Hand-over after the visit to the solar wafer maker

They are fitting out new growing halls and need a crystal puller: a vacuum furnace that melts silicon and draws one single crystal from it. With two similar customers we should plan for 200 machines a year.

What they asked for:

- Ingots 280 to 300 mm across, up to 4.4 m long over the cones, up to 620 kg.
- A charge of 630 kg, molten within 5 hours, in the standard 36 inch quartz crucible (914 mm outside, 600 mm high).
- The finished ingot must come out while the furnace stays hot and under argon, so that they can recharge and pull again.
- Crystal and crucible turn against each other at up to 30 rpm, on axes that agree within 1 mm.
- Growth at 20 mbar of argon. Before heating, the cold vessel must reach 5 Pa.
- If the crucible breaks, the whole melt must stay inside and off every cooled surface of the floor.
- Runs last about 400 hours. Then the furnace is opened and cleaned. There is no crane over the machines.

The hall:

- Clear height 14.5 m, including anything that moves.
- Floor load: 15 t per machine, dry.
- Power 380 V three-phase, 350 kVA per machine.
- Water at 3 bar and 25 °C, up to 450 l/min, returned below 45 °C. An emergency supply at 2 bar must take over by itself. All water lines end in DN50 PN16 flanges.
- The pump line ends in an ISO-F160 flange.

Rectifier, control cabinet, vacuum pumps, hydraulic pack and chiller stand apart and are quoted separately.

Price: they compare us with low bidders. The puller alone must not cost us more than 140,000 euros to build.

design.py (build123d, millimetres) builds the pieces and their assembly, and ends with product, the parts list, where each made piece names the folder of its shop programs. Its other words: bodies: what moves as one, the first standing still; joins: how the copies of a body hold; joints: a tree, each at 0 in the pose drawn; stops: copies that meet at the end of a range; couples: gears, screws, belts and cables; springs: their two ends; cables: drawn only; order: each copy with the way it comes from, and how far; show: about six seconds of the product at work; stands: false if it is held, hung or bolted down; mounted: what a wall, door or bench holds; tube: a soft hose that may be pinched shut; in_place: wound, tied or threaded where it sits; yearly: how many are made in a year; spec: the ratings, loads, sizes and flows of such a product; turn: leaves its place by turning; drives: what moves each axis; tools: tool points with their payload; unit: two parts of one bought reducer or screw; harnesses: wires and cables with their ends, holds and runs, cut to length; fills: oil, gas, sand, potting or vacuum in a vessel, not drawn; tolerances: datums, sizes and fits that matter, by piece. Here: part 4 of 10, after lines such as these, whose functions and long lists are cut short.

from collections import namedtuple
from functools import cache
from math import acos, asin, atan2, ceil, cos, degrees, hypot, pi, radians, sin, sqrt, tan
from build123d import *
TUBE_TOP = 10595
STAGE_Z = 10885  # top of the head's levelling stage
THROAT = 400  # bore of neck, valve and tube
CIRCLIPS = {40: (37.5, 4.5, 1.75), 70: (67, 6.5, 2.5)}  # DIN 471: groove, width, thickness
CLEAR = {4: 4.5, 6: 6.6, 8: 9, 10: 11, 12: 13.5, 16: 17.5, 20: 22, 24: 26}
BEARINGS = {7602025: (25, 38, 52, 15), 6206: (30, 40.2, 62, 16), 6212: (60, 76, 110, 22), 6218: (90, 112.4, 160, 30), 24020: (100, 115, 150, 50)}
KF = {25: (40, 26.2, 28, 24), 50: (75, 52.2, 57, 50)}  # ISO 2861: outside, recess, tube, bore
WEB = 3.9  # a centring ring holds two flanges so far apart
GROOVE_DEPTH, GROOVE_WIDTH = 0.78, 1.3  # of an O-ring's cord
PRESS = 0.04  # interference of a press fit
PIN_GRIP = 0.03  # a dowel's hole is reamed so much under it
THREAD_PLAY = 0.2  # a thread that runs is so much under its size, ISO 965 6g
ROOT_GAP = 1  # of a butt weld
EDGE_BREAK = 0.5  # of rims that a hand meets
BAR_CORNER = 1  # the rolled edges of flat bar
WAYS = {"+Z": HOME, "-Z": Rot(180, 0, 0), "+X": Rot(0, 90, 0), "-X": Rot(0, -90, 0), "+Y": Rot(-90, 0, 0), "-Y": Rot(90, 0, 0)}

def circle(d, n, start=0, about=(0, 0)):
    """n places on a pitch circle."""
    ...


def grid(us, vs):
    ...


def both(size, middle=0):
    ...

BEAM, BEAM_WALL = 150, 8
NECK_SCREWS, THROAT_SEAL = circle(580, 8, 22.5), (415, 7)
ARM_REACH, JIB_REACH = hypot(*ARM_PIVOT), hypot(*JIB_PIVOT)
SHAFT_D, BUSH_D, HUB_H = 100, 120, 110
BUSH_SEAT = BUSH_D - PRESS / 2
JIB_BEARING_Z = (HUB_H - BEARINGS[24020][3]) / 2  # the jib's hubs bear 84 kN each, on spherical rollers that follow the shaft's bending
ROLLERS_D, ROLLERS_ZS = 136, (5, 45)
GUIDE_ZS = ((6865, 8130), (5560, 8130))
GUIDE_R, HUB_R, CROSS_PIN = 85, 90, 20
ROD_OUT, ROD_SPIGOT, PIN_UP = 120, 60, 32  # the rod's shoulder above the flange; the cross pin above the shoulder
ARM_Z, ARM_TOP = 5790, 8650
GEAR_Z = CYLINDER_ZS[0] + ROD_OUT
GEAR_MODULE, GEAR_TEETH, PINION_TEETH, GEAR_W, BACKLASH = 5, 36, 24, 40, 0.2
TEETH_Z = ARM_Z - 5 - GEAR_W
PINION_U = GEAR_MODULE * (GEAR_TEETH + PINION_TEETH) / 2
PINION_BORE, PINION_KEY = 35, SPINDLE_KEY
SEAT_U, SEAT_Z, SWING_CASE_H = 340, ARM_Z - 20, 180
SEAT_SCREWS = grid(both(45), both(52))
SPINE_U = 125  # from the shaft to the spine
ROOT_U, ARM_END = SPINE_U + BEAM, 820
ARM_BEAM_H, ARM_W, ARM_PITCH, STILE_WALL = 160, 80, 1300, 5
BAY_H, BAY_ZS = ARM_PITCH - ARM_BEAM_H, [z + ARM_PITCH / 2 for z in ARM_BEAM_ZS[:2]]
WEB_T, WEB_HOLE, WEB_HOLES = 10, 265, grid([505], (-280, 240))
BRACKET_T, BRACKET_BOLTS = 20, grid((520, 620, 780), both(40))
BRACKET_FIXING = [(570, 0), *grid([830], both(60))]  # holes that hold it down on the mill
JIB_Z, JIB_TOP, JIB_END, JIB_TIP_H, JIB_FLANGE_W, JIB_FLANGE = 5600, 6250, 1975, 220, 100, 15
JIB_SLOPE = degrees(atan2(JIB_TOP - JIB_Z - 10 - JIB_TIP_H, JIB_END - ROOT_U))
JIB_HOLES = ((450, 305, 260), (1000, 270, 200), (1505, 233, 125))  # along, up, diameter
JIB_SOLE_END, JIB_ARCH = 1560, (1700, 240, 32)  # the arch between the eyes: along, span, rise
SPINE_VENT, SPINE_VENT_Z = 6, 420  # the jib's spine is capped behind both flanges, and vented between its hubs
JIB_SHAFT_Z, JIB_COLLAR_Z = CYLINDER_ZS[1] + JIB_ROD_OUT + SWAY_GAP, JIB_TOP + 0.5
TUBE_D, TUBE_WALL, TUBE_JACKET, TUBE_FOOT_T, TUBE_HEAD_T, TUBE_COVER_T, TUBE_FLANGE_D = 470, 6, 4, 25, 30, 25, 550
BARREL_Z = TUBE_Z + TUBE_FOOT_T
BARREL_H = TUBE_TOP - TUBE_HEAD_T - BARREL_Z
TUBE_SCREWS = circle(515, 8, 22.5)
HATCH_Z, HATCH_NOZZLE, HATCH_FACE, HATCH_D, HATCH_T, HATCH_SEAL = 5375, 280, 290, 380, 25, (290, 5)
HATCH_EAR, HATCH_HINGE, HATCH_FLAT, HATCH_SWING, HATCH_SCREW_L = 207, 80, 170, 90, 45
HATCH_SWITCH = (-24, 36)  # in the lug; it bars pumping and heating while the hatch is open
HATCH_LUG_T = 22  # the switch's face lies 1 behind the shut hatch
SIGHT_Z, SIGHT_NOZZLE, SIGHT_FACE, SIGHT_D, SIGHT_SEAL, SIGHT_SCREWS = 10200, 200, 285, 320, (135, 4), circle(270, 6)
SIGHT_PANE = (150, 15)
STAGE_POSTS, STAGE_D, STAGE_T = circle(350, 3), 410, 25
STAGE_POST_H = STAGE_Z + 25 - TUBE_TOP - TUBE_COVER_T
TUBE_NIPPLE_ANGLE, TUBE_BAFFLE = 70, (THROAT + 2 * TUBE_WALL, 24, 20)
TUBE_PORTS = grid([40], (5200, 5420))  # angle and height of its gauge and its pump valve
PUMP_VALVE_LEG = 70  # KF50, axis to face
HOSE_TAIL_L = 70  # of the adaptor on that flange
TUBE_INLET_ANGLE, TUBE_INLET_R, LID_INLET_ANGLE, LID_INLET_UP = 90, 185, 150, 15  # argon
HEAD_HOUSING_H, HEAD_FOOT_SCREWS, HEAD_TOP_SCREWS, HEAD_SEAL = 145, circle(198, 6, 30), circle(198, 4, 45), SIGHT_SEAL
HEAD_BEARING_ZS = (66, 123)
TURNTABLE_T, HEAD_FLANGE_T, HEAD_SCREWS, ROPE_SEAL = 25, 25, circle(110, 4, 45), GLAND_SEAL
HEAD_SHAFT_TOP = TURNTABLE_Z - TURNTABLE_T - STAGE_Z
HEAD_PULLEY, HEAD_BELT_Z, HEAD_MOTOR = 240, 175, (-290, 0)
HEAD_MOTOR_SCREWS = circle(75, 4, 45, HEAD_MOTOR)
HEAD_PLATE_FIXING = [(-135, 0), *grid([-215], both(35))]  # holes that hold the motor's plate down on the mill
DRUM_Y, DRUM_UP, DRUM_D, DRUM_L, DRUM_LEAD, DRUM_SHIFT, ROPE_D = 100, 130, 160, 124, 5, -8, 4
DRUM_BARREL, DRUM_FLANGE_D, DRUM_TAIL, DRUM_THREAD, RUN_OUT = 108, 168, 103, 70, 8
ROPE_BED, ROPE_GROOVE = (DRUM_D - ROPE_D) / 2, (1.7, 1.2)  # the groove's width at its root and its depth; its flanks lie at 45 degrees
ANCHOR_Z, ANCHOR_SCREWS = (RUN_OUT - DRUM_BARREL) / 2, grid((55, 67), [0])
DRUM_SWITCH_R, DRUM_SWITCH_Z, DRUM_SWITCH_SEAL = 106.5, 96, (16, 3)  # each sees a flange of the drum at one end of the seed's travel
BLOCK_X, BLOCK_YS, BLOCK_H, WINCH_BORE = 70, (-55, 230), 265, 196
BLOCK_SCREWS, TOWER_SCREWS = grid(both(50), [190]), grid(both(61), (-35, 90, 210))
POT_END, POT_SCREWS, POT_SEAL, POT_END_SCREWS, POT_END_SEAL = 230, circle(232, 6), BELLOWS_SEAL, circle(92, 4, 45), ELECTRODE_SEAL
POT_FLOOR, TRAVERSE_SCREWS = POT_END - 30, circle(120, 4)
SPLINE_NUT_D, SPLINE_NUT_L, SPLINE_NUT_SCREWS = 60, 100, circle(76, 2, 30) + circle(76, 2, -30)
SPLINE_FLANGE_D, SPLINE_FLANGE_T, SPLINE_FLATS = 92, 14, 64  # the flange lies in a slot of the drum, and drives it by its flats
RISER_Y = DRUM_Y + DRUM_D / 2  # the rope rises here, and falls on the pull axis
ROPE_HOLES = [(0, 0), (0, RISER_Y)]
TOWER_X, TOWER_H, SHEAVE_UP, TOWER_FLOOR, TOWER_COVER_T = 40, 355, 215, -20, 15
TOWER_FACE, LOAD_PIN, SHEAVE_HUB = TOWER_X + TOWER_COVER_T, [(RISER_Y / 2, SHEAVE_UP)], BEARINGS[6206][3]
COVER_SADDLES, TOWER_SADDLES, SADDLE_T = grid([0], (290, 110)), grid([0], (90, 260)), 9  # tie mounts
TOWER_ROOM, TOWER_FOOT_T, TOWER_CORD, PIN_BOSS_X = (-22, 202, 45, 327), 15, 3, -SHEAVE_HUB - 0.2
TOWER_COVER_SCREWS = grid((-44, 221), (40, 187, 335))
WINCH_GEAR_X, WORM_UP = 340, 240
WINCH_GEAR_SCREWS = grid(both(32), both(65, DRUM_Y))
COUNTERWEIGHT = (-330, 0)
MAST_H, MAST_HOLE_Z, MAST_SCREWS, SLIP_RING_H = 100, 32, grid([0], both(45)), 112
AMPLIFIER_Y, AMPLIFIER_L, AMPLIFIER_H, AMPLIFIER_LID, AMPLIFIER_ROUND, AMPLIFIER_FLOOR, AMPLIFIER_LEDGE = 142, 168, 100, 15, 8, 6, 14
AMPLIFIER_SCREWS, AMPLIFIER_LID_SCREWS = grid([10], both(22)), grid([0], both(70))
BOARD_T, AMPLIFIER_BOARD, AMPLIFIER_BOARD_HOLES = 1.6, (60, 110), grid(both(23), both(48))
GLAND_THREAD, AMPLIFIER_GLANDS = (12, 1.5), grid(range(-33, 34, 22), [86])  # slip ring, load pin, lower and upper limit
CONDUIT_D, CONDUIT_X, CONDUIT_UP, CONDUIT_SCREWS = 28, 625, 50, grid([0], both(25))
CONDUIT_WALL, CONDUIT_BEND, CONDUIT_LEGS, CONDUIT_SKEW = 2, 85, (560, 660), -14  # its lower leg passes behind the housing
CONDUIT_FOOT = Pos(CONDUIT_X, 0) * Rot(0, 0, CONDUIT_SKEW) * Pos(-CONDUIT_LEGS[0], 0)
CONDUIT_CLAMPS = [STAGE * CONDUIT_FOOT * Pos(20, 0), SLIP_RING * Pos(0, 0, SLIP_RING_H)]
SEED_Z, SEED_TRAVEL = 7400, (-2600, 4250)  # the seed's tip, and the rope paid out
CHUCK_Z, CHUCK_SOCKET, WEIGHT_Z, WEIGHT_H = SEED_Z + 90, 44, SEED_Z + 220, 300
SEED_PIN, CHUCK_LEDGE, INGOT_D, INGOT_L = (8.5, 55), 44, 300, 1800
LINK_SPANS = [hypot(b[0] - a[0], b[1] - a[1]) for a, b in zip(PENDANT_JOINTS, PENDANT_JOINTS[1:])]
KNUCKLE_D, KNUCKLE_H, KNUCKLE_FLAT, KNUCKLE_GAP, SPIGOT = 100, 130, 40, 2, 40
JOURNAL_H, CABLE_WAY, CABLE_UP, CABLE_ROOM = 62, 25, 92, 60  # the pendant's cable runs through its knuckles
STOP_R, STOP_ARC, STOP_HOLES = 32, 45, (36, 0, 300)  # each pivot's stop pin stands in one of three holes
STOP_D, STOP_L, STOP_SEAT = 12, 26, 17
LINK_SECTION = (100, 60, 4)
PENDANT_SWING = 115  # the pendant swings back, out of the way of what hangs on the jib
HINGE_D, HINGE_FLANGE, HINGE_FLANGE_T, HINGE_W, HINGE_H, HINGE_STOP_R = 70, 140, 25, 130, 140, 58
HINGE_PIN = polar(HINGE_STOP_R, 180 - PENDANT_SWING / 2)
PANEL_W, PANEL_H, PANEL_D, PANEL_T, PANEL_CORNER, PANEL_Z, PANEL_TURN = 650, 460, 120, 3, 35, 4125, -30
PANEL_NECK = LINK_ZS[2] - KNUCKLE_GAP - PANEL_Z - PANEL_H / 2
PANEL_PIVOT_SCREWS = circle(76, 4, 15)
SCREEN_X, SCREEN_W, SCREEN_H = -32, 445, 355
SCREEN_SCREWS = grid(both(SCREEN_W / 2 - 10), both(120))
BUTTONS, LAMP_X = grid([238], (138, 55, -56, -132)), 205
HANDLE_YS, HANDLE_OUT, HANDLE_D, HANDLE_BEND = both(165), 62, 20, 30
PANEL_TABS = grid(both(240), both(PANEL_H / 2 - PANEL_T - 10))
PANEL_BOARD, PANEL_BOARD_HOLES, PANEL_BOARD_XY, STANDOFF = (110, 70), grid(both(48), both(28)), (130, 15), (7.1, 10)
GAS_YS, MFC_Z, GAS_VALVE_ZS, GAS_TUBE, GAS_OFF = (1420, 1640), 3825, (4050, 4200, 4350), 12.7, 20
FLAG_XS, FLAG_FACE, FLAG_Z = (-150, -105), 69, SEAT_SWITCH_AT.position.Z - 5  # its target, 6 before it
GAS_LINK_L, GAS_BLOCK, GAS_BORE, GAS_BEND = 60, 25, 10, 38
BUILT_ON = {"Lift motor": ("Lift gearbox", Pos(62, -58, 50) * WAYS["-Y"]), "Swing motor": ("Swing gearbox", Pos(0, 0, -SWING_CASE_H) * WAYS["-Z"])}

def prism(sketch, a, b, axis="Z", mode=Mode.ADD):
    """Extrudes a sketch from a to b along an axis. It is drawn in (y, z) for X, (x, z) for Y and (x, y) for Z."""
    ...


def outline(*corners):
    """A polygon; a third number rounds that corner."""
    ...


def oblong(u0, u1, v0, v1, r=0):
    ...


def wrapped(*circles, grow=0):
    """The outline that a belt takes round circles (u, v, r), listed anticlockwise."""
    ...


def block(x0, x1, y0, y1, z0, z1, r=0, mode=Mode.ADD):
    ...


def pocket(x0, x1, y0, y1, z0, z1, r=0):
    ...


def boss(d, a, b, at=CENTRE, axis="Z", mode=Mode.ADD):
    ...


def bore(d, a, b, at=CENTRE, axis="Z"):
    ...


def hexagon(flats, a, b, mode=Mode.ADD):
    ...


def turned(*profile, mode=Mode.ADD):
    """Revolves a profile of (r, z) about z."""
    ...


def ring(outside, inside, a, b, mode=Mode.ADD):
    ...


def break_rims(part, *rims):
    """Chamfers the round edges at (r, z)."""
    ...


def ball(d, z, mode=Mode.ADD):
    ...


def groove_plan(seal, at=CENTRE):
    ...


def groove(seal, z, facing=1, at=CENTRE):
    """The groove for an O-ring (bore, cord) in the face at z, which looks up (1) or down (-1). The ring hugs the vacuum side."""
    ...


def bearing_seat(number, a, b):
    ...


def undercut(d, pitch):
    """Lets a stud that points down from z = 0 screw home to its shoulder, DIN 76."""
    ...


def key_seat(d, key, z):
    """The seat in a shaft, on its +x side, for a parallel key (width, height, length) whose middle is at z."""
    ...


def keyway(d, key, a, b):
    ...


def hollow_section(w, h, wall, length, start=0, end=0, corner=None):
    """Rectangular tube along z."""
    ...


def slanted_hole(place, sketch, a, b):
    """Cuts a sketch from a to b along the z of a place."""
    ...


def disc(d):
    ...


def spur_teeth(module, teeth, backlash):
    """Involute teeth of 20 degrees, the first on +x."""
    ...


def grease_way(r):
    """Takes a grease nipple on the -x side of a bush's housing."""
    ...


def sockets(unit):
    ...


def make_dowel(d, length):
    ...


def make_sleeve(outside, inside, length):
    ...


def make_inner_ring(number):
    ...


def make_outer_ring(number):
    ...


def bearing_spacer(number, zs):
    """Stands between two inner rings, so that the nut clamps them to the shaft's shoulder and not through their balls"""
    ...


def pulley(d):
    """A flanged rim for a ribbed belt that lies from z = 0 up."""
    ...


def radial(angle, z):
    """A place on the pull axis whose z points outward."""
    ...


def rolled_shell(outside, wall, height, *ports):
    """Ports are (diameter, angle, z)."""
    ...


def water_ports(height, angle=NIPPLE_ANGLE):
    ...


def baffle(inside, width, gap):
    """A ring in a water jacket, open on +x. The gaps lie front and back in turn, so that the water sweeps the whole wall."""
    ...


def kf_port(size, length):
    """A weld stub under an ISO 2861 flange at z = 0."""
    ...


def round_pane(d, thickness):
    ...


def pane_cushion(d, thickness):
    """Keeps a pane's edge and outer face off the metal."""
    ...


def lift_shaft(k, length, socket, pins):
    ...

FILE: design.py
def make_jib_lift_shaft():
    pins = [z + PIN_UP - JIB_SHAFT_Z for z in (JIB_SHAFT_Z, GEAR_Z, JIB_COLLAR_Z)]
    with BuildPart() as part:
        lift_shaft(1, GUIDE_ZS[1][1] + HUB_H + 20 - JIB_SHAFT_Z, PIN_UP, pins)
        ball(ROD_SPIGOT, PIN_UP, Mode.SUBTRACT)
    return part.part


def make_shaft_cap():
    with BuildPart() as part:
        turned((CLEAR[16] / 2, 0), (100, 0), (100, 40), (70, 50), (70, 75), (13, 75), (13, 30), (CLEAR[16] / 2, 30))
    return part.part


def make_jib_collar():
    with BuildPart() as part:
        ring(130, SHAFT_D + 0.05, 0, 2 * PIN_UP)
        bore(CROSS_PIN - PIN_GRIP, -70, 70, [(0, PIN_UP)], "X")
    return part.part


def make_swing_gear():
    teeth, top = TEETH_Z - GEAR_Z, TEETH_Z + GEAR_W - GEAR_Z
    with BuildPart() as part:
        prism(spur_teeth(GEAR_MODULE, GEAR_TEETH, BACKLASH), teeth, top)
        boss(130, 0, teeth)
        bore(SHAFT_D + 0.05, 0, top)
        bore(137, top - 20, top)  # takes the thrust bearing
        bore(CROSS_PIN - PIN_GRIP, -70, 70, [(0, PIN_UP)], "X")
    return part.part


def make_thrust_race():
    """Shaft washer and ball row."""
    with BuildPart() as part:
        ring(135, SHAFT_D, 0, 8)
        ring(128, 107, 8, 18)
    return part.part


def make_thrust_washer():
    with BuildPart() as part:
        ring(135, 102, 16, 25)
        ring(128.05, 106.95, 16, 18, Mode.SUBTRACT)
    return part.part


def make_swing_pinion():
    with BuildPart() as part:
        prism(spur_teeth(GEAR_MODULE, PINION_TEETH, BACKLASH), 0, GEAR_W)
        bore(PINION_BORE, 0, GEAR_W)
        keyway(PINION_BORE, PINION_KEY, 0, GEAR_W)
    return part.part


def make_swing_gearbox():
    output, deck = PINION_U - SEAT_U, TEETH_Z - 10 - SEAT_Z
    with BuildPart() as part:
        prism(wrapped((output, 0, 52), (0, 0, 52)), deck - 90, deck)
        block(-65, 65, -65, 65, -SWING_CASE_H, 0, 10)
        bore(PINION_BORE + 0.1, deck - 60, deck, [(output, 0)])
        bore(CLEAR[10], -SWING_CASE_H, 0, SEAT_SCREWS)
        bore(18, -SWING_CASE_H, -20, SEAT_SCREWS)
        add(BUILT_ON["Swing motor"][1] * swing_motor())
    return part.part


def swing_motor():
    with BuildPart() as part:
        turned((0, 0), (36, 0), (36, 105), (24, 115), (24, 145), (0, 145))
        sockets("Swing motor")
    return part.part


def make_swing_output():
    with BuildPart() as part:
        boss(PINION_BORE + PRESS / 2, -70, GEAR_W)
        boss(PINION_BORE + 10, -9, 0)  # the pinion's shoulder
        key_seat(PINION_BORE, PINION_KEY, GEAR_W / 2)
    return part.part


def make_drive_seat():
    with BuildPart() as part:
        block(-62, 62, -68, 68, 0, ARM_Z - SEAT_Z, 8)
        bore(10, 0, ARM_Z - SEAT_Z, SEAT_SCREWS)
    return part.part


def hub_blank():
    prism(wrapped((0, 0, HUB_R), (SPINE_U, 0, 55)), 0, HUB_H)
    pocket(SPINE_U, 2 * SPINE_U, *both(HUB_R), 0, HUB_H)
    grease_way(HUB_R)


def make_swing_hub():
    with BuildPart() as part:
        hub_blank()
        bore(BUSH_SEAT, 0, HUB_H)
    return part.part


def make_roller_race():
    with BuildPart() as part:
        add(make_inner_ring(24020))
        ring(ROLLERS_D, SHAFT_D, *ROLLERS_ZS)
    return part.part


def make_roller_track():
    """The outer ring, which holds the rollers between its rims."""
    with BuildPart() as part:
        add(make_outer_ring(24020))
        bore(ROLLERS_D + 0.1, *ROLLERS_ZS)
    return part.part


def make_jib_hub():
    with BuildPart() as part:
        hub_blank()
        bore(SHAFT_D + 6, 0, HUB_H)
        bore(130, JIB_BEARING_Z - 3, HUB_H)
        bearing_seat(24020, JIB_BEARING_Z, HUB_H)
    return part.part


def make_seat_flag():
    """Welded to the arm's middle hub"""
    tip, neck = FLAG_XS
    with BuildPart() as part:
        prism(outline((tip, 15), (0, 15), (0, 45), (neck, 45, 8), (neck, FLAG_FACE), (tip, FLAG_FACE)), 0, 20)
        bore(2 * HUB_R, 0, 20)
    return part.part


def make_arm_spine():
    with BuildPart() as part:
        hollow_section(BEAM, BEAM, BEAM_WALL, ARM_TOP - ARM_Z)
    return part.part


def make_arm_beam():
    with BuildPart() as part:
        hollow_section(ARM_BEAM_H, ARM_W, BEAM_WALL, ARM_END - ROOT_U)
        bore(CLEAR[16], -ARM_W, 0, [(z, u - ROOT_U) for u, z in BRACKET_BOLTS], "Y")
    return part.part


def make_arm_stile():
    with BuildPart() as part:
        hollow_section(ARM_W, ARM_W, STILE_WALL, BAY_H)
    return part.part


def make_arm_web():
    with BuildPart() as part:
        block(ROOT_U, ARM_END - ARM_W, *both(BAY_H / 2), 0, WEB_T)
        bore(WEB_HOLE, 0, WEB_T, WEB_HOLES)
    return part.part


def make_web_rib():
    with BuildPart() as part:
        Box(270, 20, 10)
    return part.part


def make_jib_spine():
    with BuildPart() as part:
        hollow_section(BEAM, BEAM, BEAM_WALL, JIB_TOP - JIB_Z)
        bore(SPINE_VENT, -BEAM, 0, [(0, SPINE_VENT_Z)], "X")
    return part.part


def make_jib_web():
    middle, span, rise = JIB_ARCH
    arch = (span ** 2 / 4 + rise ** 2) / rise
    with BuildPart() as part:
        prism(outline((ROOT_U, JIB_FLANGE), (JIB_SOLE_END, JIB_FLANGE), (JIB_SOLE_END, 0), (JIB_END, 0), (JIB_END, JIB_TIP_H - JIB_FLANGE),
                      (ROOT_U, JIB_TOP - JIB_Z - 10 - JIB_FLANGE)), 0, 20)
        for u, z, d in (*JIB_HOLES, (middle, rise - arch / 2, arch)):
            bore(d, 0, 20, [(u, z)])
    return part.part


def jib_flange(end, start=0):
    with BuildPart() as part:
        prism(oblong(*both(JIB_FLANGE_W / 2), 0, JIB_FLANGE, BAR_CORNER), start, end - ROOT_U, "X")
    return part.part


def make_jib_flange():
    """Its root is sawn to the slope, and welded to the spine."""
    bar = jib_flange(JIB_END, -JIB_FLANGE)
    with BuildPart() as part:
        add(bar)
        split(bisect_by=Plane(Rot(0, 90 - JIB_SLOPE, 0)))
    return part.part


def make_jib_sole():
    return jib_flange(JIB_SOLE_END - ROOT_GAP)


def make_jib_eye():
    """Takes a shackle for the slings, which go to the hoist rings on the valve's cover, or to the main shell's lugs."""
    with BuildPart() as part:
        prism(outline((-55, 0), (55, 0), (38, 50), (38, 130, 20), (-38, 130, 20), (-38, 50)), 0, 20)
        bore(24, 0, 20, [(0, 90)])
    return part.part


def make_jib_tail():
    """Carries the jib's swing drive behind the shaft"""
    root, end = BEAM / 2, SEAT_U + 60
    with BuildPart() as part:
        prism(outline((SPINE_U + 16, root), (ROOT_U - 16, root), (ROOT_U - 16, root + 40), (38, SEAT_U - 70), (38, end), (-38, end),
            (-38, SEAT_U - 110)), 0, 30)
    return part.part


# ---- Receiving tube


def make_tube_foot():
    return make_sleeve(510, THROAT, TUBE_FOOT_T)

def tube_ports():
    return [(HATCH_NOZZLE, -90, HATCH_Z - BARREL_Z), (SIGHT_NOZZLE, 180, SIGHT_Z - BARREL_Z),
            *[(KF[50][2], angle, z - BARREL_Z) for angle, z in TUBE_PORTS]]


def make_tube_wall():
    return rolled_shell(THROAT + 2 * TUBE_WALL, TUBE_WALL, BARREL_H, *tube_ports())


def make_tube_jacket():
    return rolled_shell(TUBE_D, TUBE_JACKET, BARREL_H, *tube_ports(), *water_ports(BARREL_H, TUBE_NIPPLE_ANGLE))


def make_tube_baffle():
    return baffle(*TUBE_BAFFLE)


def make_pump_valve():
    """An angle valve on a clamp flange at z = 0; the hose to the auxiliary pump is crimped onto its side"""
    inside, middle, tail = KF[50][3], WEB + PUMP_VALVE_LEG, -PUMP_VALVE_LEG - HOSE_TAIL_L
    leg = kf_port(50, PUMP_VALVE_LEG - 20)
    with BuildPart() as part:
        with Locations(Pos(0, 0, WEB) * Rot(180, 0, 0)):
            add(leg)
        block(-38, 38, -38, 38, middle - 38, middle + 50, 10)
        boss(70, middle + 50, middle + 115)
        boss(36, tail, 0, [(0, middle)], "X")
        bore(inside + 8, middle - 30, middle + 32)
        bore(inside, WEB, middle)
        bore(22, tail, 0, [(0, middle)], "X")
        sockets("Pump valve")
    return part.part


def make_tube_flange():
    with BuildPart() as part:
        ring(TUBE_FLANGE_D, THROAT, -TUBE_HEAD_T, 0)
        groove(THROAT_SEAL, 0)
        bore(10, -25, 0, TUBE_SCREWS)
    return part.part


def make_tube_cover():
    with BuildPart() as part:
        ring(TUBE_FLANGE_D, 90, 0, TUBE_COVER_T)
        bore(CLEAR[10], 0, TUBE_COVER_T, TUBE_SCREWS)
        bore(18, 20, TUBE_COVER_T, TUBE_SCREWS)
        bore(20, 7, TUBE_COVER_T, STAGE_POSTS)
        slanted_hole(radial(TUBE_INLET_ANGLE, TUBE_COVER_T / 2), disc(GAS_TUBE), TUBE_INLET_R, TUBE_FLANGE_D)
        bore(GAS_BORE + 6, 0, TUBE_COVER_T - 6, [polar(TUBE_INLET_R, TUBE_INLET_ANGLE)])
    return part.part


def make_tube_bracket():
    """Its end is bevelled to lie on the tube's jacket."""
    bevel = Pos(ARM_REACH, 0, -ARM_W / 2) * Rot(0, 90 + degrees(asin((ARM_W + BRACKET_T) / TUBE_D)), 0) * Pos(0, 0, -TUBE_D / 2)
    with BuildPart() as part:
        block(480, ARM_REACH, *both(ARM_BEAM_H / 2), 0, BRACKET_T)
        split(bisect_by=Plane(bevel), keep=Keep.BOTTOM)
        bore(CLEAR[16], 0, BRACKET_T, BRACKET_BOLTS)
        bore(CLEAR[6], 0, BRACKET_T, BRACKET_FIXING)
        bore(70, 0, BRACKET_T, [(892, 10)])  # for a sling
    return part.part


def make_nut_plate():
    """Lies inside the arm's beam, so that the bracket's bolts clamp one wall and not the hollow section"""
    with BuildPart() as part:
        block(490, ARM_END - 10, -62, 62, -BRACKET_T, 0, 6)
        bore(16, -BRACKET_T, 0, BRACKET_BOLTS)
    return part.part


def tube_nozzle(outside, inside, face):
    """A branch whose inner end follows the tube's bore."""
    ring(outside, inside, -face, 0)
    bore(THROAT, -outside, outside, [(0, -face)], "Y")


def make_hatch_nozzle():
    with BuildPart() as part:
        tube_nozzle(HATCH_NOZZLE, 260, HATCH_FACE)
        ring(HATCH_D - 10, 260, -28, 0)
        block(*both(HATCH_FLAT), -HATCH_D, HATCH_D, -HATCH_FACE, 0, mode=Mode.INTERSECT)
        groove(HATCH_SEAL, 0)
    return part.part


def make_hatch_fork():
    """Its back wall stops the open hatch."""
    with BuildPart() as part:
        prism(outline((-25, -28), (HATCH_EAR - HATCH_FLAT, -28), (HATCH_EAR - HATCH_FLAT, -6), (15, -6), (15, 27, 12), (-25, 27)), -70, 70, "Y")
        prism(oblong(*both(HATCH_HINGE / 2 + 0.2), -6, 40, 6.5), -HATCH_T / 2, 20, "X", Mode.SUBTRACT)
        bore(12 - PIN_GRIP, -70, 70, [(0, HATCH_T / 2)], "Y")
    return part.part


def make_hatch_lug():
    with BuildPart() as part:
        prism(outline((HATCH_FLAT - HATCH_EAR, -25), (22, -25, 10), (22, 25, 10), (-12, 50, 10), (HATCH_FLAT - HATCH_EAR, 50)), -HATCH_LUG_T, 0)
        bore(12, -HATCH_LUG_T, 0, [(0, 0), HATCH_SWITCH])
    return part.part


def hatch_disc(r):
    with BuildPart() as part:
        turned((0, 0), (r, 0), (r, HATCH_T), (170, HATCH_T), (165, HATCH_T + 5), (85, HATCH_T + 5), (85, HATCH_T + 18),
               (50, HATCH_T + 18), (50, HATCH_T + 25), (0, HATCH_T + 25))
    return part.part


def hatch_plan():
    with BuildSketch(mode=Mode.PRIVATE) as sketch:
        Circle(HATCH_D / 2)
        add(oblong(-HATCH_EAR - HATCH_T / 2, 0, *both(HATCH_HINGE / 2)))
        add(oblong(0, HATCH_EAR + 22, -25, 25, 10))
        fillet([corner for corner in sketch.vertices() if round(hypot(corner.X, corner.Y)) == HATCH_D / 2], 6.5)
    return sketch.sketch


def make_hatch():
    with BuildPart() as part:
        prism(hatch_plan(), 0, HATCH_T)
        chamfer(part.edges().filter_by(Plane.XY), EDGE_BREAK)
        add(hatch_disc(HATCH_D / 2 - 2 * EDGE_BREAK))
        pocket(-HATCH_D, -HATCH_EAR, *both(HATCH_HINGE), 0, HATCH_T)
        boss(HATCH_T, *both(HATCH_HINGE / 2), [(-HATCH_EAR, HATCH_T / 2)], "Y")
        bore(12.1, *both(HATCH_HINGE / 2), [(-HATCH_EAR, HATCH_T / 2)], "Y")
        bore(CLEAR[12], 0, HATCH_T, [(HATCH_EAR, 0)])
    return part.part


def make_hatch_screw():
    with BuildPart() as part:
        turned((0, -HATCH_SCREW_L), (6, -HATCH_SCREW_L), (6, 0), (13, 0), (13, 22), (31.5, 26), (31.5, 42), (0, 42))
        bore(16, 20, 42, circle(68, 7))
    return part.part


def make_sight_nozzle():
    with BuildPart() as part:
        tube_nozzle(SIGHT_NOZZLE, 180, SIGHT_FACE)
        ring(SIGHT_D, 110, -35, 0)
        groove(SIGHT_SEAL, 0)
        bore(10, -28, 0, SIGHT_SCREWS)
    return part.part


def make_sight_pane():
    return round_pane(*SIGHT_PANE)


def make_sight_cushion():
    return pane_cushion(*SIGHT_PANE)


def make_sight_ring():
    with BuildPart() as part:
        ring(SIGHT_D - 10, 115, 0, 25)
        bore(SIGHT_PANE[0] + 4.1, 0, SIGHT_PANE[1] + 2)
        bore(CLEAR[10], 0, 25, SIGHT_SCREWS)
        bore(18, 14, 25, SIGHT_SCREWS)
    return part.part


# ---- Pull head


def make_stage_post():
    with BuildPart() as part:
        boss(24, 0, STAGE_POST_H)
        boss(38, 0, STAGE_POST_H - 80)
        boss(19.8, -10, 0)  # locates it for welding
    return part.part


def make_stage_bellows():
    return make_sleeve(120, 94, STAGE_Z - STAGE_T - TUBE_TOP - TUBE_COVER_T)


def make_stage():
    with BuildPart() as part:
        ring(STAGE_D, 20, -STAGE_T, 0)  # the rope guide cannot fall through this bore
        break_rims(part, (STAGE_D / 2, -STAGE_T), (STAGE_D / 2, 0))
        groove(HEAD_SEAL, 0)
        bore(25, -STAGE_T, 0, STAGE_POSTS)
        bore(CLEAR[8], -STAGE_T, 0, HEAD_FOOT_SCREWS)
        bore(6, -16, 0, [tuple((CONDUIT_CLAMPS[0] * Pos(*at)).position)[:2] for at in CONDUIT_SCREWS])
    return part.part


def make_head_housing():
    width = BEARINGS[6212][3]
    with BuildPart() as part:
        ring(165, 100, 0, HEAD_HOUSING_H)
        ring(224, 100, 0, 18)
        ring(220, 100, HEAD_HOUSING_H - 14, HEAD_HOUSING_H)
        bore(120, 0, 50)
        bearing_seat(6212, 0, HEAD_BEARING_ZS[0] + width)
        bearing_seat(6212, HEAD_BEARING_ZS[1], HEAD_HOUSING_H)
        bore(8, 0, 18, HEAD_FOOT_SCREWS)
        bore(CLEAR[8], HEAD_HOUSING_H - 14, HEAD_HOUSING_H, HEAD_TOP_SCREWS)
    return part.part


def make_head_shaft():
    flange = HEAD_SHAFT_TOP - HEAD_FLANGE_T
    with BuildPart() as part:
        turned((12, 2), (25, 2), (25, 53), (30, 53), (30, HEAD_HOUSING_H), (36, HEAD_HOUSING_H), (36, flange), (75, flange),
               (75, HEAD_SHAFT_TOP), (12, HEAD_SHAFT_TOP))
        groove(ROPE_SEAL, HEAD_SHAFT_TOP)
        bore(CLEAR[8], flange, HEAD_SHAFT_TOP, HEAD_SCREWS)
    return part.part


def make_head_spacer():
    return bearing_spacer(6212, HEAD_BEARING_ZS)


def make_rope_guide():
    """Keeps the rope on the pull axis."""
    with BuildPart() as part:
        turned((3, 0), (12 + PRESS, 0), (12 + PRESS, 25), (10, 25), (3, 10))
    return part.part


def make_head_pulley():
    top = HEAD_SHAFT_TOP - HEAD_FLANGE_T - HEAD_BELT_Z
    with BuildPart() as part:
        pulley(HEAD_PULLEY)
        boss(150, 0, top)
        bore(200, -5, 10)
        bore(72.1, 0, top)
        bore(CLEAR[8], 0, top, HEAD_SCREWS)
    return part.part


def make_head_motor_plate():
    with BuildPart() as part:
        prism(wrapped((0, 0, 112), (*HEAD_MOTOR, 50)), 0, 12)
        bore(100, 0, 12)
        bore(40, 0, 12, [HEAD_MOTOR])
        bore(8, 0, 12, HEAD_TOP_SCREWS)
        bore(CLEAR[6], 0, 12, HEAD_PLATE_FIXING)
        for x, y in HEAD_MOTOR_SCREWS:  # slots, to tension the belt
            prism(wrapped(*[(end, y, CLEAR[6] / 2) for end in both(5, x)]), 0, 12, mode=Mode.SUBTRACT)
    return part.part


def make_turntable():
    with BuildPart() as part:
        prism(outline((-385, -65, 50), (420, -65, 20), (420, 210, 20), (-365, 210, 20)), -TURNTABLE_T, 0)
        boss(170, -TURNTABLE_T, 0)
        bore(24, -TURNTABLE_T, 0)
        groove(ROPE_SEAL, 0)
        bore(CLEAR[8], -TURNTABLE_T, 0, HEAD_SCREWS + BLOCK_SCREWS + [(WINCH_GEAR_X + x, y) for x, y in WINCH_GEAR_SCREWS])
        bore(CLEAR[16], -TURNTABLE_T, 0, [COUNTERWEIGHT])
    return part.part


def make_counterweight():
    """Stands opposite the winch's gearbox and motor."""
    with BuildPart() as part:
        boss(120, 0, 430)
        chamfer(part.edges().filter_by(GeomType.CIRCLE), 4)
        bore(16, 0, 40)
        bore(25, -60, 60, [(0, 170)], "Y")  # for a sling or tommy bar
    return part.part


def make_winch_block():
    pot_screws = [(DRUM_Y + v, DRUM_UP - u) for u, v in POT_SCREWS]
    with BuildPart() as part:
        block(*both(BLOCK_X), *BLOCK_YS, 0, BLOCK_H)
        groove(ROPE_SEAL, BLOCK_H, at=ROPE_HOLES)
        bore(WINCH_BORE, *both(BLOCK_X), [(DRUM_Y, DRUM_UP)], "X")
        bore(24, 0, BLOCK_H)
        bore(24, DRUM_UP, BLOCK_H, ROPE_HOLES[1:])
        bore(8, 0, 22, HEAD_SCREWS + BLOCK_SCREWS)
        bore(8, BLOCK_H - 16, BLOCK_H, TOWER_SCREWS)
        bore(6, -BLOCK_X, 14 - BLOCK_X, pot_screws, "X")
        bore(6, BLOCK_X - 14, BLOCK_X, pot_screws, "X")
    return part.part


def make_winch_pot():
    with BuildPart() as part:
        turned((WINCH_BORE / 2, BLOCK_X), (125, BLOCK_X), (125, BLOCK_X + 15), (108, BLOCK_X + 15), (108, POT_END, 12), (22, POT_END),
               (22, POT_FLOOR), (WINCH_BORE / 2, POT_FLOOR))
        bearing_seat(6206, POT_FLOOR, POT_FLOOR + BEARINGS[6206][3])
        groove(POT_SEAL, BLOCK_X, -1)
        groove(POT_END_SEAL, POT_END)
        bore(CLEAR[6], BLOCK_X, BLOCK_X + 15, POT_SCREWS)
        bore(6, POT_END - 17, POT_END, POT_END_SCREWS)
        bore(6, POT_FLOOR, POT_FLOOR + 17, TRAVERSE_SCREWS)
        bore(26, DRUM_SWITCH_R, 125, [(0, DRUM_SWITCH_Z)], "Y")
        bore(12, 0, DRUM_SWITCH_R, [(0, DRUM_SWITCH_Z)], "Y")
        bore(22, DRUM_SWITCH_R - GROOVE_DEPTH * DRUM_SWITCH_SEAL[1], DRUM_SWITCH_R, [(0, DRUM_SWITCH_Z)], "Y")
    return part.part


def make_pot_cap():
    with BuildPart() as part:
        boss(110, 0, 12)
        bore(CLEAR[6], 0, 12, POT_END_SCREWS)
    return part.part


def make_winch_seal():
    with BuildPart() as part:
        add(make_pot_cap())
        boss(76, 12, 55)
        bore(30.2, 0, 55)
    return part.part


def make_spline_shaft():
    with BuildPart() as part:
        boss(40, *both(POT_FLOOR))
        bore(8, *both(POT_FLOOR), circle(40, 4))
        boss(30, -POT_FLOOR - 16, WINCH_GEAR_X + 45)
    return part.part


def make_spline_nut():
    with BuildPart() as part:
        ring(SPLINE_FLANGE_D, 40.1, 0, SPLINE_FLANGE_T)
        block(*both(SPLINE_FLANGE_D), *both((SPLINE_FLATS - 0.05) / 2), 0, SPLINE_FLANGE_T, mode=Mode.INTERSECT)
        ring(SPLINE_NUT_D - 0.05, 40.1, SPLINE_FLANGE_T - SPLINE_NUT_L, 0)
        boss(7.9, SPLINE_FLANGE_T - SPLINE_NUT_L, SPLINE_FLANGE_T, circle(40, 4))
        bore(CLEAR[8], 0, SPLINE_FLANGE_T, SPLINE_NUT_SCREWS)
    return part.part


def drum_blank(crest=ROPE_BED + ROPE_GROOVE[1]):
    end, barrel, flange, tail = DRUM_L / 2, DRUM_BARREL / 2, DRUM_FLANGE_D / 2, (DRUM_THREAD - THREAD_PLAY) / 2
    seat, bed = SPLINE_NUT_D / 2, end - SPLINE_NUT_L - 2
    with BuildPart() as part:
        turned((22, -end - DRUM_TAIL), (tail, -end - DRUM_TAIL), (tail, -end), (flange, -end), (flange, -barrel), (crest, -barrel), (crest, barrel),
               (flange, barrel), (flange, end), (seat, end), (seat, bed), (22, bed))
        ring(DRUM_THREAD + 1, DRUM_THREAD - 7, -end - RUN_OUT, -end, Mode.SUBTRACT)
        for z in (-barrel, barrel - RUN_OUT):
            ring(DRUM_FLANGE_D, 2 * ROPE_BED - 6, z, z + RUN_OUT, Mode.SUBTRACT)
    return part.part


def rope_groove():
    """One turn, from +y at z = 0."""
    root, depth = ROPE_GROOVE[0] / 2, ROPE_GROOVE[1] + 0.15
    section = outline((ROPE_BED, -root), (ROPE_BED + depth, -root - depth), (ROPE_BED + depth, root + depth), (ROPE_BED, root))
    with BuildPart(mode=Mode.PRIVATE) as part:
        with BuildLine() as path:
            Helix(DRUM_LEAD, DRUM_LEAD, ROPE_BED)
        sweep(Plane.XZ * section, path.line, is_frenet=True)
    return Rot(0, 0, 90) * part.part


def make_drum():
    """Its threaded tail shifts it by one groove a turn, so that the rope leaves it in one place. Three turns stay on it before the anchor."""
    end, reach = DRUM_L / 2, DRUM_BARREL / 2 - RUN_OUT / 2
    starts = [z for z in range(-DRUM_SHIFT - 20 * DRUM_LEAD, DRUM_L, DRUM_LEAD) if -reach - DRUM_LEAD < z < reach - 2]
    blank, turn = drum_blank(), rope_groove()
    with BuildPart() as part:
        add(blank)
        with Locations(*[(0, 0, z) for z in starts]):
            add(turn, mode=Mode.SUBTRACT)
        ring(DRUM_FLANGE_D, DRUM_THREAD, -end, -DRUM_BARREL / 2)
        pocket(*both(SPLINE_FLANGE_D / 2 + 2), *both(SPLINE_FLATS / 2), end - SPLINE_FLANGE_T, end, 9)
        bore(8, end - SPLINE_FLANGE_T - 18, end, SPLINE_NUT_SCREWS)
        bore(ROPE_D + 0.5, 45, DRUM_D / 2, [(0, ANCHOR_Z)], "X")
        bore(6, -end, 18 - end, ANCHOR_SCREWS)
    return part.part


def make_traverse_nut():
    with BuildPart() as part:
        turned((38, 0), (70, 0), (70, 12), (48, 12), (48, 100), (DRUM_THREAD / 2, 100), (DRUM_THREAD / 2, 72), (38, 72))
        bore(CLEAR[6], 0, 12, TRAVERSE_SCREWS)
    return part.part


def make_winch_gearbox():
    worm = [(0, WORM_UP)]
    with BuildPart() as part:
        block(-50, 50, *both(85, DRUM_Y), 0, 70, 10)
        boss(210, -50, 50, [(DRUM_Y, DRUM_UP)], "X")
        boss(120, 50, 62, [(DRUM_Y, DRUM_UP)], "X")
        boss(130, -20, 2 * DRUM_Y, worm, "Y")
        boss(150, -160, -20, worm, "Y")  # planetary stage
        for y in (-40, -190):
            prism(oblong(-78, 78, *both(78, WORM_UP), 20), y, y + 30, "Y")
        bore(50.1, -50, 50, [(DRUM_Y, DRUM_UP)], "X")
        bore(8, 0, 20, WINCH_GEAR_SCREWS)
    return part.part


def tower_room(grow=0):
    y0, y1, z0, z1 = TOWER_ROOM
    return oblong(y0 - grow, y1 + grow, z0 - grow, z1 + grow, 40 + grow)


def tower_outline(foot):
    front, back = BLOCK_YS
    return outline((front, foot), (back, foot), (back, TOWER_H, 4), (front, TOWER_H, 4))


def make_tower():
    with BuildPart() as part:
        block(*both(BLOCK_X), *BLOCK_YS, 0, TOWER_FOOT_T)
        prism(tower_outline(0), *both(TOWER_X), "X")
        prism(tower_room(), TOWER_FLOOR, TOWER_X, "X", Mode.SUBTRACT)
        boss(40, TOWER_FLOOR, PIN_BOSS_X, LOAD_PIN, "X")
        bore(24, 0, 90, ROPE_HOLES)
        bore(30.05, -33, 0, LOAD_PIN, "X")
        bore(CLEAR[8], 0, TOWER_FOOT_T, TOWER_SCREWS)
        bore(6, TOWER_X - 18, TOWER_X, TOWER_COVER_SCREWS, "X")
        bore(6, TOWER_H - 18, TOWER_H, MAST_SCREWS + [(x, AMPLIFIER_Y + y) for x, y in AMPLIFIER_SCREWS])
        bore(4, BLOCK_YS[1] - 11, BLOCK_YS[1], TOWER_SADDLES, "Y")
    return part.part


def make_tower_seal():
    with BuildPart() as part:
        prism(tower_room(5.5 + TOWER_CORD) - tower_room(5.5), 0, TOWER_CORD, "X")
    return part.part


def make_tower_cover():
    (y, z), = LOAD_PIN
    with BuildPart() as part:
        prism(tower_outline(26), 0, TOWER_COVER_T, "X")
        prism(tower_room(9) - tower_room(5), 0, GROOVE_DEPTH * TOWER_CORD, "X", Mode.SUBTRACT)
        bore(40.05, 0, TOWER_COVER_T, LOAD_PIN, "X")
        prism(groove_plan(POT_END_SEAL, LOAD_PIN), TOWER_COVER_T - GROOVE_DEPTH * POT_END_SEAL[1], TOWER_COVER_T, "X", Mode.SUBTRACT)
        bore(CLEAR[6], 0, TOWER_COVER_T, TOWER_COVER_SCREWS, "X")
        bore(6, 3, TOWER_COVER_T, [(y + v, z - u) for u, v in POT_END_SCREWS], "X")
        bore(4, 4, TOWER_COVER_T, COVER_SADDLES, "X")
    return part.part


def make_load_pin():
    """Weighs the crystal. Its flange seals on the cover, so that its socket lies in air."""
    with BuildPart() as part:
        turned((0, -32), (15, -32), (15, SHEAVE_HUB), (20, SHEAVE_HUB), (20, TOWER_FACE + 32, 2), (0, TOWER_FACE + 32))
        boss(108, TOWER_FACE, TOWER_FACE + 6)
        bore(CLEAR[6], TOWER_FACE, TOWER_FACE + 6, POT_END_SCREWS)
        sockets("Load pin")
    return part.part


def make_sheave():
    """Two 6206 share twice the rope's pull, 16 kN."""
    bed, lip = (RISER_Y - ROPE_D) / 2, SHEAVE_HUB + 3
    with BuildPart() as part:
        turned((27, -SHEAVE_HUB), (45, -SHEAVE_HUB), (45, -8), (bed + 7, -8), (bed + 7, -5.5), (bed, -1.5), (bed, 1.5), (bed + 7, 5.5),
               (bed + 7, 8), (45, 8), (45, lip), (27, lip))
        bearing_seat(6206, *both(SHEAVE_HUB))
    return part.part


def make_mast():
    with BuildPart() as part:
        ring(104, 30, 0, 12)
        ring(70, 30, 12, MAST_H)
        bore(24, -40, 40, [(0, MAST_HOLE_Z)], "X")  # the slip ring's leads come out here
        bore(CLEAR[6], 0, 12, MAST_SCREWS)
    return part.part


def amplifier_plan():
    return oblong(*both(TOWER_X), *both(AMPLIFIER_L / 2), 30)


def make_amplifier_box():
    with BuildPart() as part:
        prism(amplifier_plan(), 0, AMPLIFIER_H)
        pocket(*both(TOWER_X - 6), *both(62), AMPLIFIER_LEDGE, AMPLIFIER_H, 12)
        pocket(*both(TOWER_X - 6), *both(42), AMPLIFIER_FLOOR, AMPLIFIER_LEDGE, 12)
        bore(CLEAR[6], 0, AMPLIFIER_FLOOR, AMPLIFIER_SCREWS)
        bore(4, 0, AMPLIFIER_LEDGE, AMPLIFIER_BOARD_HOLES)
        bore(6, AMPLIFIER_H - 14, AMPLIFIER_H, AMPLIFIER_LID_SCREWS)
        bore(GLAND_THREAD[0], 0, TOWER_X, AMPLIFIER_GLANDS, "X")
    return part.part


def make_amplifier_lid():
    with BuildPart() as part:
        prism(amplifier_plan(), 0, AMPLIFIER_LID)
        fillet(part.edges().group_by(Axis.Z)[-1], AMPLIFIER_ROUND)
        bore(CLEAR[6], 0, AMPLIFIER_LID, AMPLIFIER_LID_SCREWS)
        bore(11, 5, AMPLIFIER_LID, AMPLIFIER_LID_SCREWS)
    return part.part


def circuit_board(size, holes):
    with BuildPart() as part:
        block(*both(size[0] / 2), *both(size[1] / 2), 0, BOARD_T, 4)
        bore(4.3, 0, BOARD_T, holes)
    return part.part


def make_amplifier_board():
    """Feeds the load pin's bridge with 10 V, sends the weight as 4 to 20 mA, and chains the drum's two limit switches."""
    return circuit_board(AMPLIFIER_BOARD, AMPLIFIER_BOARD_HOLES)


def make_cable_gland():
    with BuildPart() as part:
        turned((0, -6), (6, -6), (6, 0), (7, 0), (7, 19, 4), (0, 19))
        hexagon(15, 0, 3)
        hexagon(15, 7, 14)
        bore(5.3, -6, 19)
    return part.part


def make_cable_saddle():
    """The cable lies along y, and its tie goes through the two slots."""
    with BuildPart() as part:
        block(-8, 8, -14, 14, 0, SADDLE_T, 2)
        bore(CLEAR[4], 0, SADDLE_T)
        bore(8, 3, SADDLE_T)
        for y in both(8.5):
            pocket(-8, 8, *both(2.7, y), 3, 5.5)
    return part.part


def make_slip_ring():
    with BuildPart() as part:
        boss(76, 12, SLIP_RING_H)
        bore(40.1, 12, SLIP_RING_H - 20)
        bore(6, SLIP_RING_H - 14, SLIP_RING_H, CONDUIT_SCREWS)
        sockets("Slip ring")
    return part.part


def make_slip_ring_rotor():
    with BuildPart() as part:
        turned((0, -20), (15, -20), (15, 0), (36, 0), (36, 10), (20, 10), (20, SLIP_RING_H - 20), (0, SLIP_RING_H - 20))
    return part.part


def make_conduit():
    """Brings the cable round the turning head, and keeps the slip ring's case from turning."""
    with BuildPart() as part:
        with BuildLine() as path:
            FilletPolyline(*conduit_corners(), radius=CONDUIT_BEND)
        with BuildSketch(Plane(CONDUIT_FOOT * WAYS["+X"])):
            Circle(CONDUIT_D / 2)
            Circle(CONDUIT_D / 2 - CONDUIT_WALL, mode=Mode.SUBTRACT)
        sweep(path=path.line)
    return part.part


def conduit_corners():
    rise = CONDUIT_CLAMPS[1].position.Z - STAGE_Z
    return [CONDUIT_FOOT.position, Vector(CONDUIT_X, 0), Vector(CONDUIT_X, 0, rise), Vector(CONDUIT_X - CONDUIT_LEGS[1], 0, rise)]


def make_conduit_bush():
    """Keeps the cable off the conduit's cut end"""
    seat = CONDUIT_D / 2 - CONDUIT_WALL + 0.15
    with BuildPart() as part:
        turned((seat - 1.5, -10), (seat, -10), (seat, 0), (CONDUIT_D / 2, 0), (CONDUIT_D / 2, 3, 1), (seat - 1.5, 3, 2))
    return part.part


def make_conduit_clamp():
    with BuildPart() as part:
        prism(outline((-34, 0), (34, 0), (34, 15), (19, 15), (19, CONDUIT_UP + 24, 10), (-19, CONDUIT_UP + 24, 10), (-19, 15), (-34, 15)), -15, 15,
            "X")
        bore(CONDUIT_D + 0.1, -15, 15, [(0, CONDUIT_UP)], "X")
        bore(CLEAR[6], 0, 15, CONDUIT_SCREWS)
        bore(6, CONDUIT_UP, CONDUIT_UP + 24)
    return part.part


def make_seed_weight():
    """Keeps the rope taut; the rope's swaged end lies in the cross hole."""
    with BuildPart() as part:
        turned((0, -35), (15, -35), (15, 0), (35, 0), (35, WEIGHT_H - 50), (12, WEIGHT_H), (0, WEIGHT_H))
        undercut(30, 2)
        bore(2 * ROPE_D, WEIGHT_H - 78, WEIGHT_H)
        bore(16, -35, 35, [(0, WEIGHT_H - 65)], "X")
    return part.part


def make_seed_chuck():
    top = WEIGHT_Z - CHUCK_Z
    with BuildPart() as part:
        turned((8.1, 0), (16, 0), (31, CHUCK_LEDGE - 4), (31, CHUCK_LEDGE), (28, CHUCK_LEDGE), (28, top), (15, top),
               (15, top - CHUCK_SOCKET), (8.1, top - CHUCK_SOCKET))
        bore(8, -30, 30, [SEED_PIN], "Y")
    return part.part


def make_seed_pin():
    """Lies in the seed's notch."""
    return make_dowel(7.95, 50)


def make_chuck_ring():
    """Covers both ends of the seed pin; it is slid up to change the seed."""
    return make_sleeve(62, 56.2, 25)


def make_crystal():
    r, seat, shoulder = INGOT_D / 2, CHUCK_Z - SEED_Z, -230
    with BuildPart() as part:
        turned((0, seat + 88), (8, seat + 88), (8, 0), (3, -20), (3, -150), (r, shoulder, 40),
               (r, shoulder - INGOT_L, 60), (0, shoulder - INGOT_L - 260))
        bore(8.1, -30, 30, [(SEED_PIN[0], seat + SEED_PIN[1])], "Y")
    return part.part


# ---- Pendant, water headers and gas panel


def make_pendant_socket():
    """The column stands on its +x side."""
    with BuildPart() as part:
        block(*both(HINGE_FLANGE / 2), *both(HINGE_W / 2), 0, HINGE_H)
        bore(HINGE_D, 0, HINGE_H)
        with BuildSketch(Plane.XY.offset(HINGE_H)):
            with BuildLine(mode=Mode.PRIVATE):
                track = CenterArc((0, 0), HINGE_STOP_R, -PENDANT_SWING / 2, PENDANT_SWING)
            SlotArc(track, STOP_D + 0.2)
        extrude(amount=-8, mode=Mode.SUBTRACT)
        grease_way(HINGE_FLANGE / 2)
    return part.part


def make_pendant_spindle():
    """Its shoulder stands on the greased face of the socket."""
    r, clip, (seat, _, thickness) = HINGE_D / 2 - 0.05, -KNUCKLE_GAP - HINGE_H, CIRCLIPS[HINGE_D]
    with BuildPart() as part:
        turned((0, clip - 9), (r - 1, clip - 9), (r, clip - 7), (r, 0), (HINGE_FLANGE / 2, 0), (HINGE_FLANGE / 2, HINGE_FLANGE_T), (0, HINGE_FLANGE_T))
        boss(92, -KNUCKLE_GAP, 0)
        ring(HINGE_D, seat, clip - thickness - 0.15, clip, Mode.SUBTRACT)  # DIN 471
        bore(CABLE_WAY, clip - 9, HINGE_FLANGE_T)
        bore(STOP_D - PIN_GRIP, 0, STOP_SEAT, [HINGE_PIN])
    return part.part


def knuckle():
    boss(KNUCKLE_D, 0, KNUCKLE_H)
    pocket(KNUCKLE_FLAT, KNUCKLE_D, -50, 50, 0, KNUCKLE_H)
    bore(CABLE_WAY - 1, 0, KNUCKLE_FLAT, [(0, CABLE_UP)], "X")


def make_pendant_sleeve():
    with BuildPart() as part:
        knuckle()
        bore(SPIGOT, 0, KNUCKLE_H)
        bore(CABLE_ROOM, JOURNAL_H, KNUCKLE_H)
        with BuildSketch():
            with BuildLine(mode=Mode.PRIVATE):
                track = CenterArc((0, 0), STOP_R, 180 - STOP_ARC, 2 * STOP_ARC)
            SlotArc(track, STOP_D + 0.2)
        extrude(amount=8, mode=Mode.SUBTRACT)
    return part.part


def spigot(shoulder, floor):
    clip = shoulder + KNUCKLE_GAP + JOURNAL_H
    turned((0, shoulder), (SPIGOT / 2 - 0.05, shoulder), (SPIGOT / 2 - 0.05, clip + 5), (SPIGOT / 2 - 1, clip + 7), (0, clip + 7))
    ring(SPIGOT, CIRCLIPS[SPIGOT][0], clip, clip + 1.85, Mode.SUBTRACT)  # DIN 471
    bore(CABLE_WAY, floor, clip + 7)
    bore(STOP_D - PIN_GRIP, shoulder - STOP_SEAT, shoulder, [polar(STOP_R, angle) for angle in STOP_HOLES])


def make_pendant_pivot():
    with BuildPart() as part:
        knuckle()
        spigot(KNUCKLE_H, CABLE_UP - 15)
    return part.part


def make_panel_pivot():
    with BuildPart() as part:
        boss(KNUCKLE_D, 0, PANEL_NECK)
        spigot(PANEL_NECK, 0)
        bore(6, 0, 15, PANEL_PIVOT_SCREWS)
    return part.part


def make_friction_washer():
    return make_sleeve(51, SPIGOT + 0.1, KNUCKLE_GAP)


def make_pivot_cap():
    plug = CABLE_ROOM / 2 + PRESS
    with BuildPart() as part:
        turned((0, -10), (plug - 1, -10), (plug, -8), (plug, 0), (48, 0), (48, 12), (44, 16), (0, 16))
    return part.part


def pendant_tube(k):
    with BuildPart() as part:
        hollow_section(*LINK_SECTION, LINK_SPANS[k] - 2 * KNUCKLE_FLAT)
    return part.part


def make_pendant_beam():
    return pendant_tube(0)


def make_pendant_link():
    return pendant_tube(1)


def make_pendant_fore_link():
    return pendant_tube(2)


def panel_corners(inset):
    w, h, c = PANEL_W / 2 - inset, PANEL_H / 2 - inset, PANEL_CORNER - inset * (2 - sqrt(2))
    quarter = [(w, h - c), (w - c, h)]
    half = quarter + [(-x, y) for x, y in quarter[::-1]]
    return [(side * x, side * y, 8 - inset) for side in (1, -1) for x, y in half]


def panel_outline(inset=0):
    return outline(*panel_corners(inset))


def make_panel_rim():
    middle, top = -PANEL_D / 2, PANEL_H / 2
    with BuildPart() as part:
        prism(panel_outline(), PANEL_T - PANEL_D, -PANEL_T)
        prism(panel_outline(PANEL_T), -PANEL_D, 0, mode=Mode.SUBTRACT)
        bore(CLEAR[6], 0, top, [(x, middle - y) for x, y in PANEL_PIVOT_SCREWS], "Y")
        bore(22.3, 0, top, [(LAMP_X, middle)], "Y")
        bore(CABLE_WAY, 0, top, [(0, middle)], "Y")
        bore(STANDOFF[0], -top, 0, [(PANEL_BOARD_XY[0] + x, middle - PANEL_BOARD_XY[1] - y) for x, y in PANEL_BOARD_HOLES], "Y")
        bore(CLEAR[8], *both(PANEL_W), grid(HANDLE_YS, [middle]), "X")
        pocket(*both(ROOT_GAP / 2), -PANEL_H, 0, -PANEL_D, 0)
    return part.part


def make_panel_face():
    with BuildPart() as part:
        prism(panel_outline(), -PANEL_T, 0)
        pocket(*both(SCREEN_W / 2 - 20, SCREEN_X), *both(SCREEN_H / 2 - 20), -PANEL_T, 0, 3)
        bore(CLEAR[4], -PANEL_T, 0, [(SCREEN_X + x, y) for x, y in SCREEN_SCREWS])
        bore(22.3, -PANEL_T, 0, BUTTONS)  # IEC 60947-5-1, D22
    return part.part


def make_panel_back():
    with BuildPart() as part:
        prism(panel_outline(), 0, PANEL_T)
        bore(CLEAR[6], 0, PANEL_T, PANEL_TABS)
    return part.part


def make_panel_tab():
    with BuildPart() as part:
        block(-15, 15, -10, 10, 0, 10)
        bore(6, 0, 10)
    return part.part

def make_touch_screen():
    with BuildPart() as part:
        block(*both(SCREEN_W / 2), *both(SCREEN_H / 2), 0, 10, 8)
        block(*both(SCREEN_W / 2 - 21), *both(SCREEN_H / 2 - 21), -55, 0, 3)
        block(-120, 70, -130, -40, -95, -55, 4)  # its computer
        pocket(*both(188), *both(150), 8, 10)
        bore(4, 0, 7.5, SCREEN_SCREWS)
        sockets("Touch screen")
    return part.part


def make_panel_board():
    """Fuses the buttons' supply, drives the lamps and the buzzer, and passes the two stop channels through."""
    return circuit_board(PANEL_BOARD, PANEL_BOARD_HOLES)


def make_button(d, height):
    with BuildPart() as part:
        turned((0, -45), (11, -45), (11, 0), (d / 2, 0), (d / 2, height, 6), (0, height))
    return part.part


def make_panel_handle():
    low, high = HANDLE_YS
    with BuildPart() as part:
        with BuildLine() as path:
            FilletPolyline((0, low), (HANDLE_OUT, low), (HANDLE_OUT, high), (0, high), radius=HANDLE_BEND)
        with BuildSketch(Plane.YZ), Locations((low, 0)):
            Circle(HANDLE_D / 2)
        sweep(path=path.line)
        bore(8, 0, 27, grid(HANDLE_YS, [0]), "X")
    return part.part
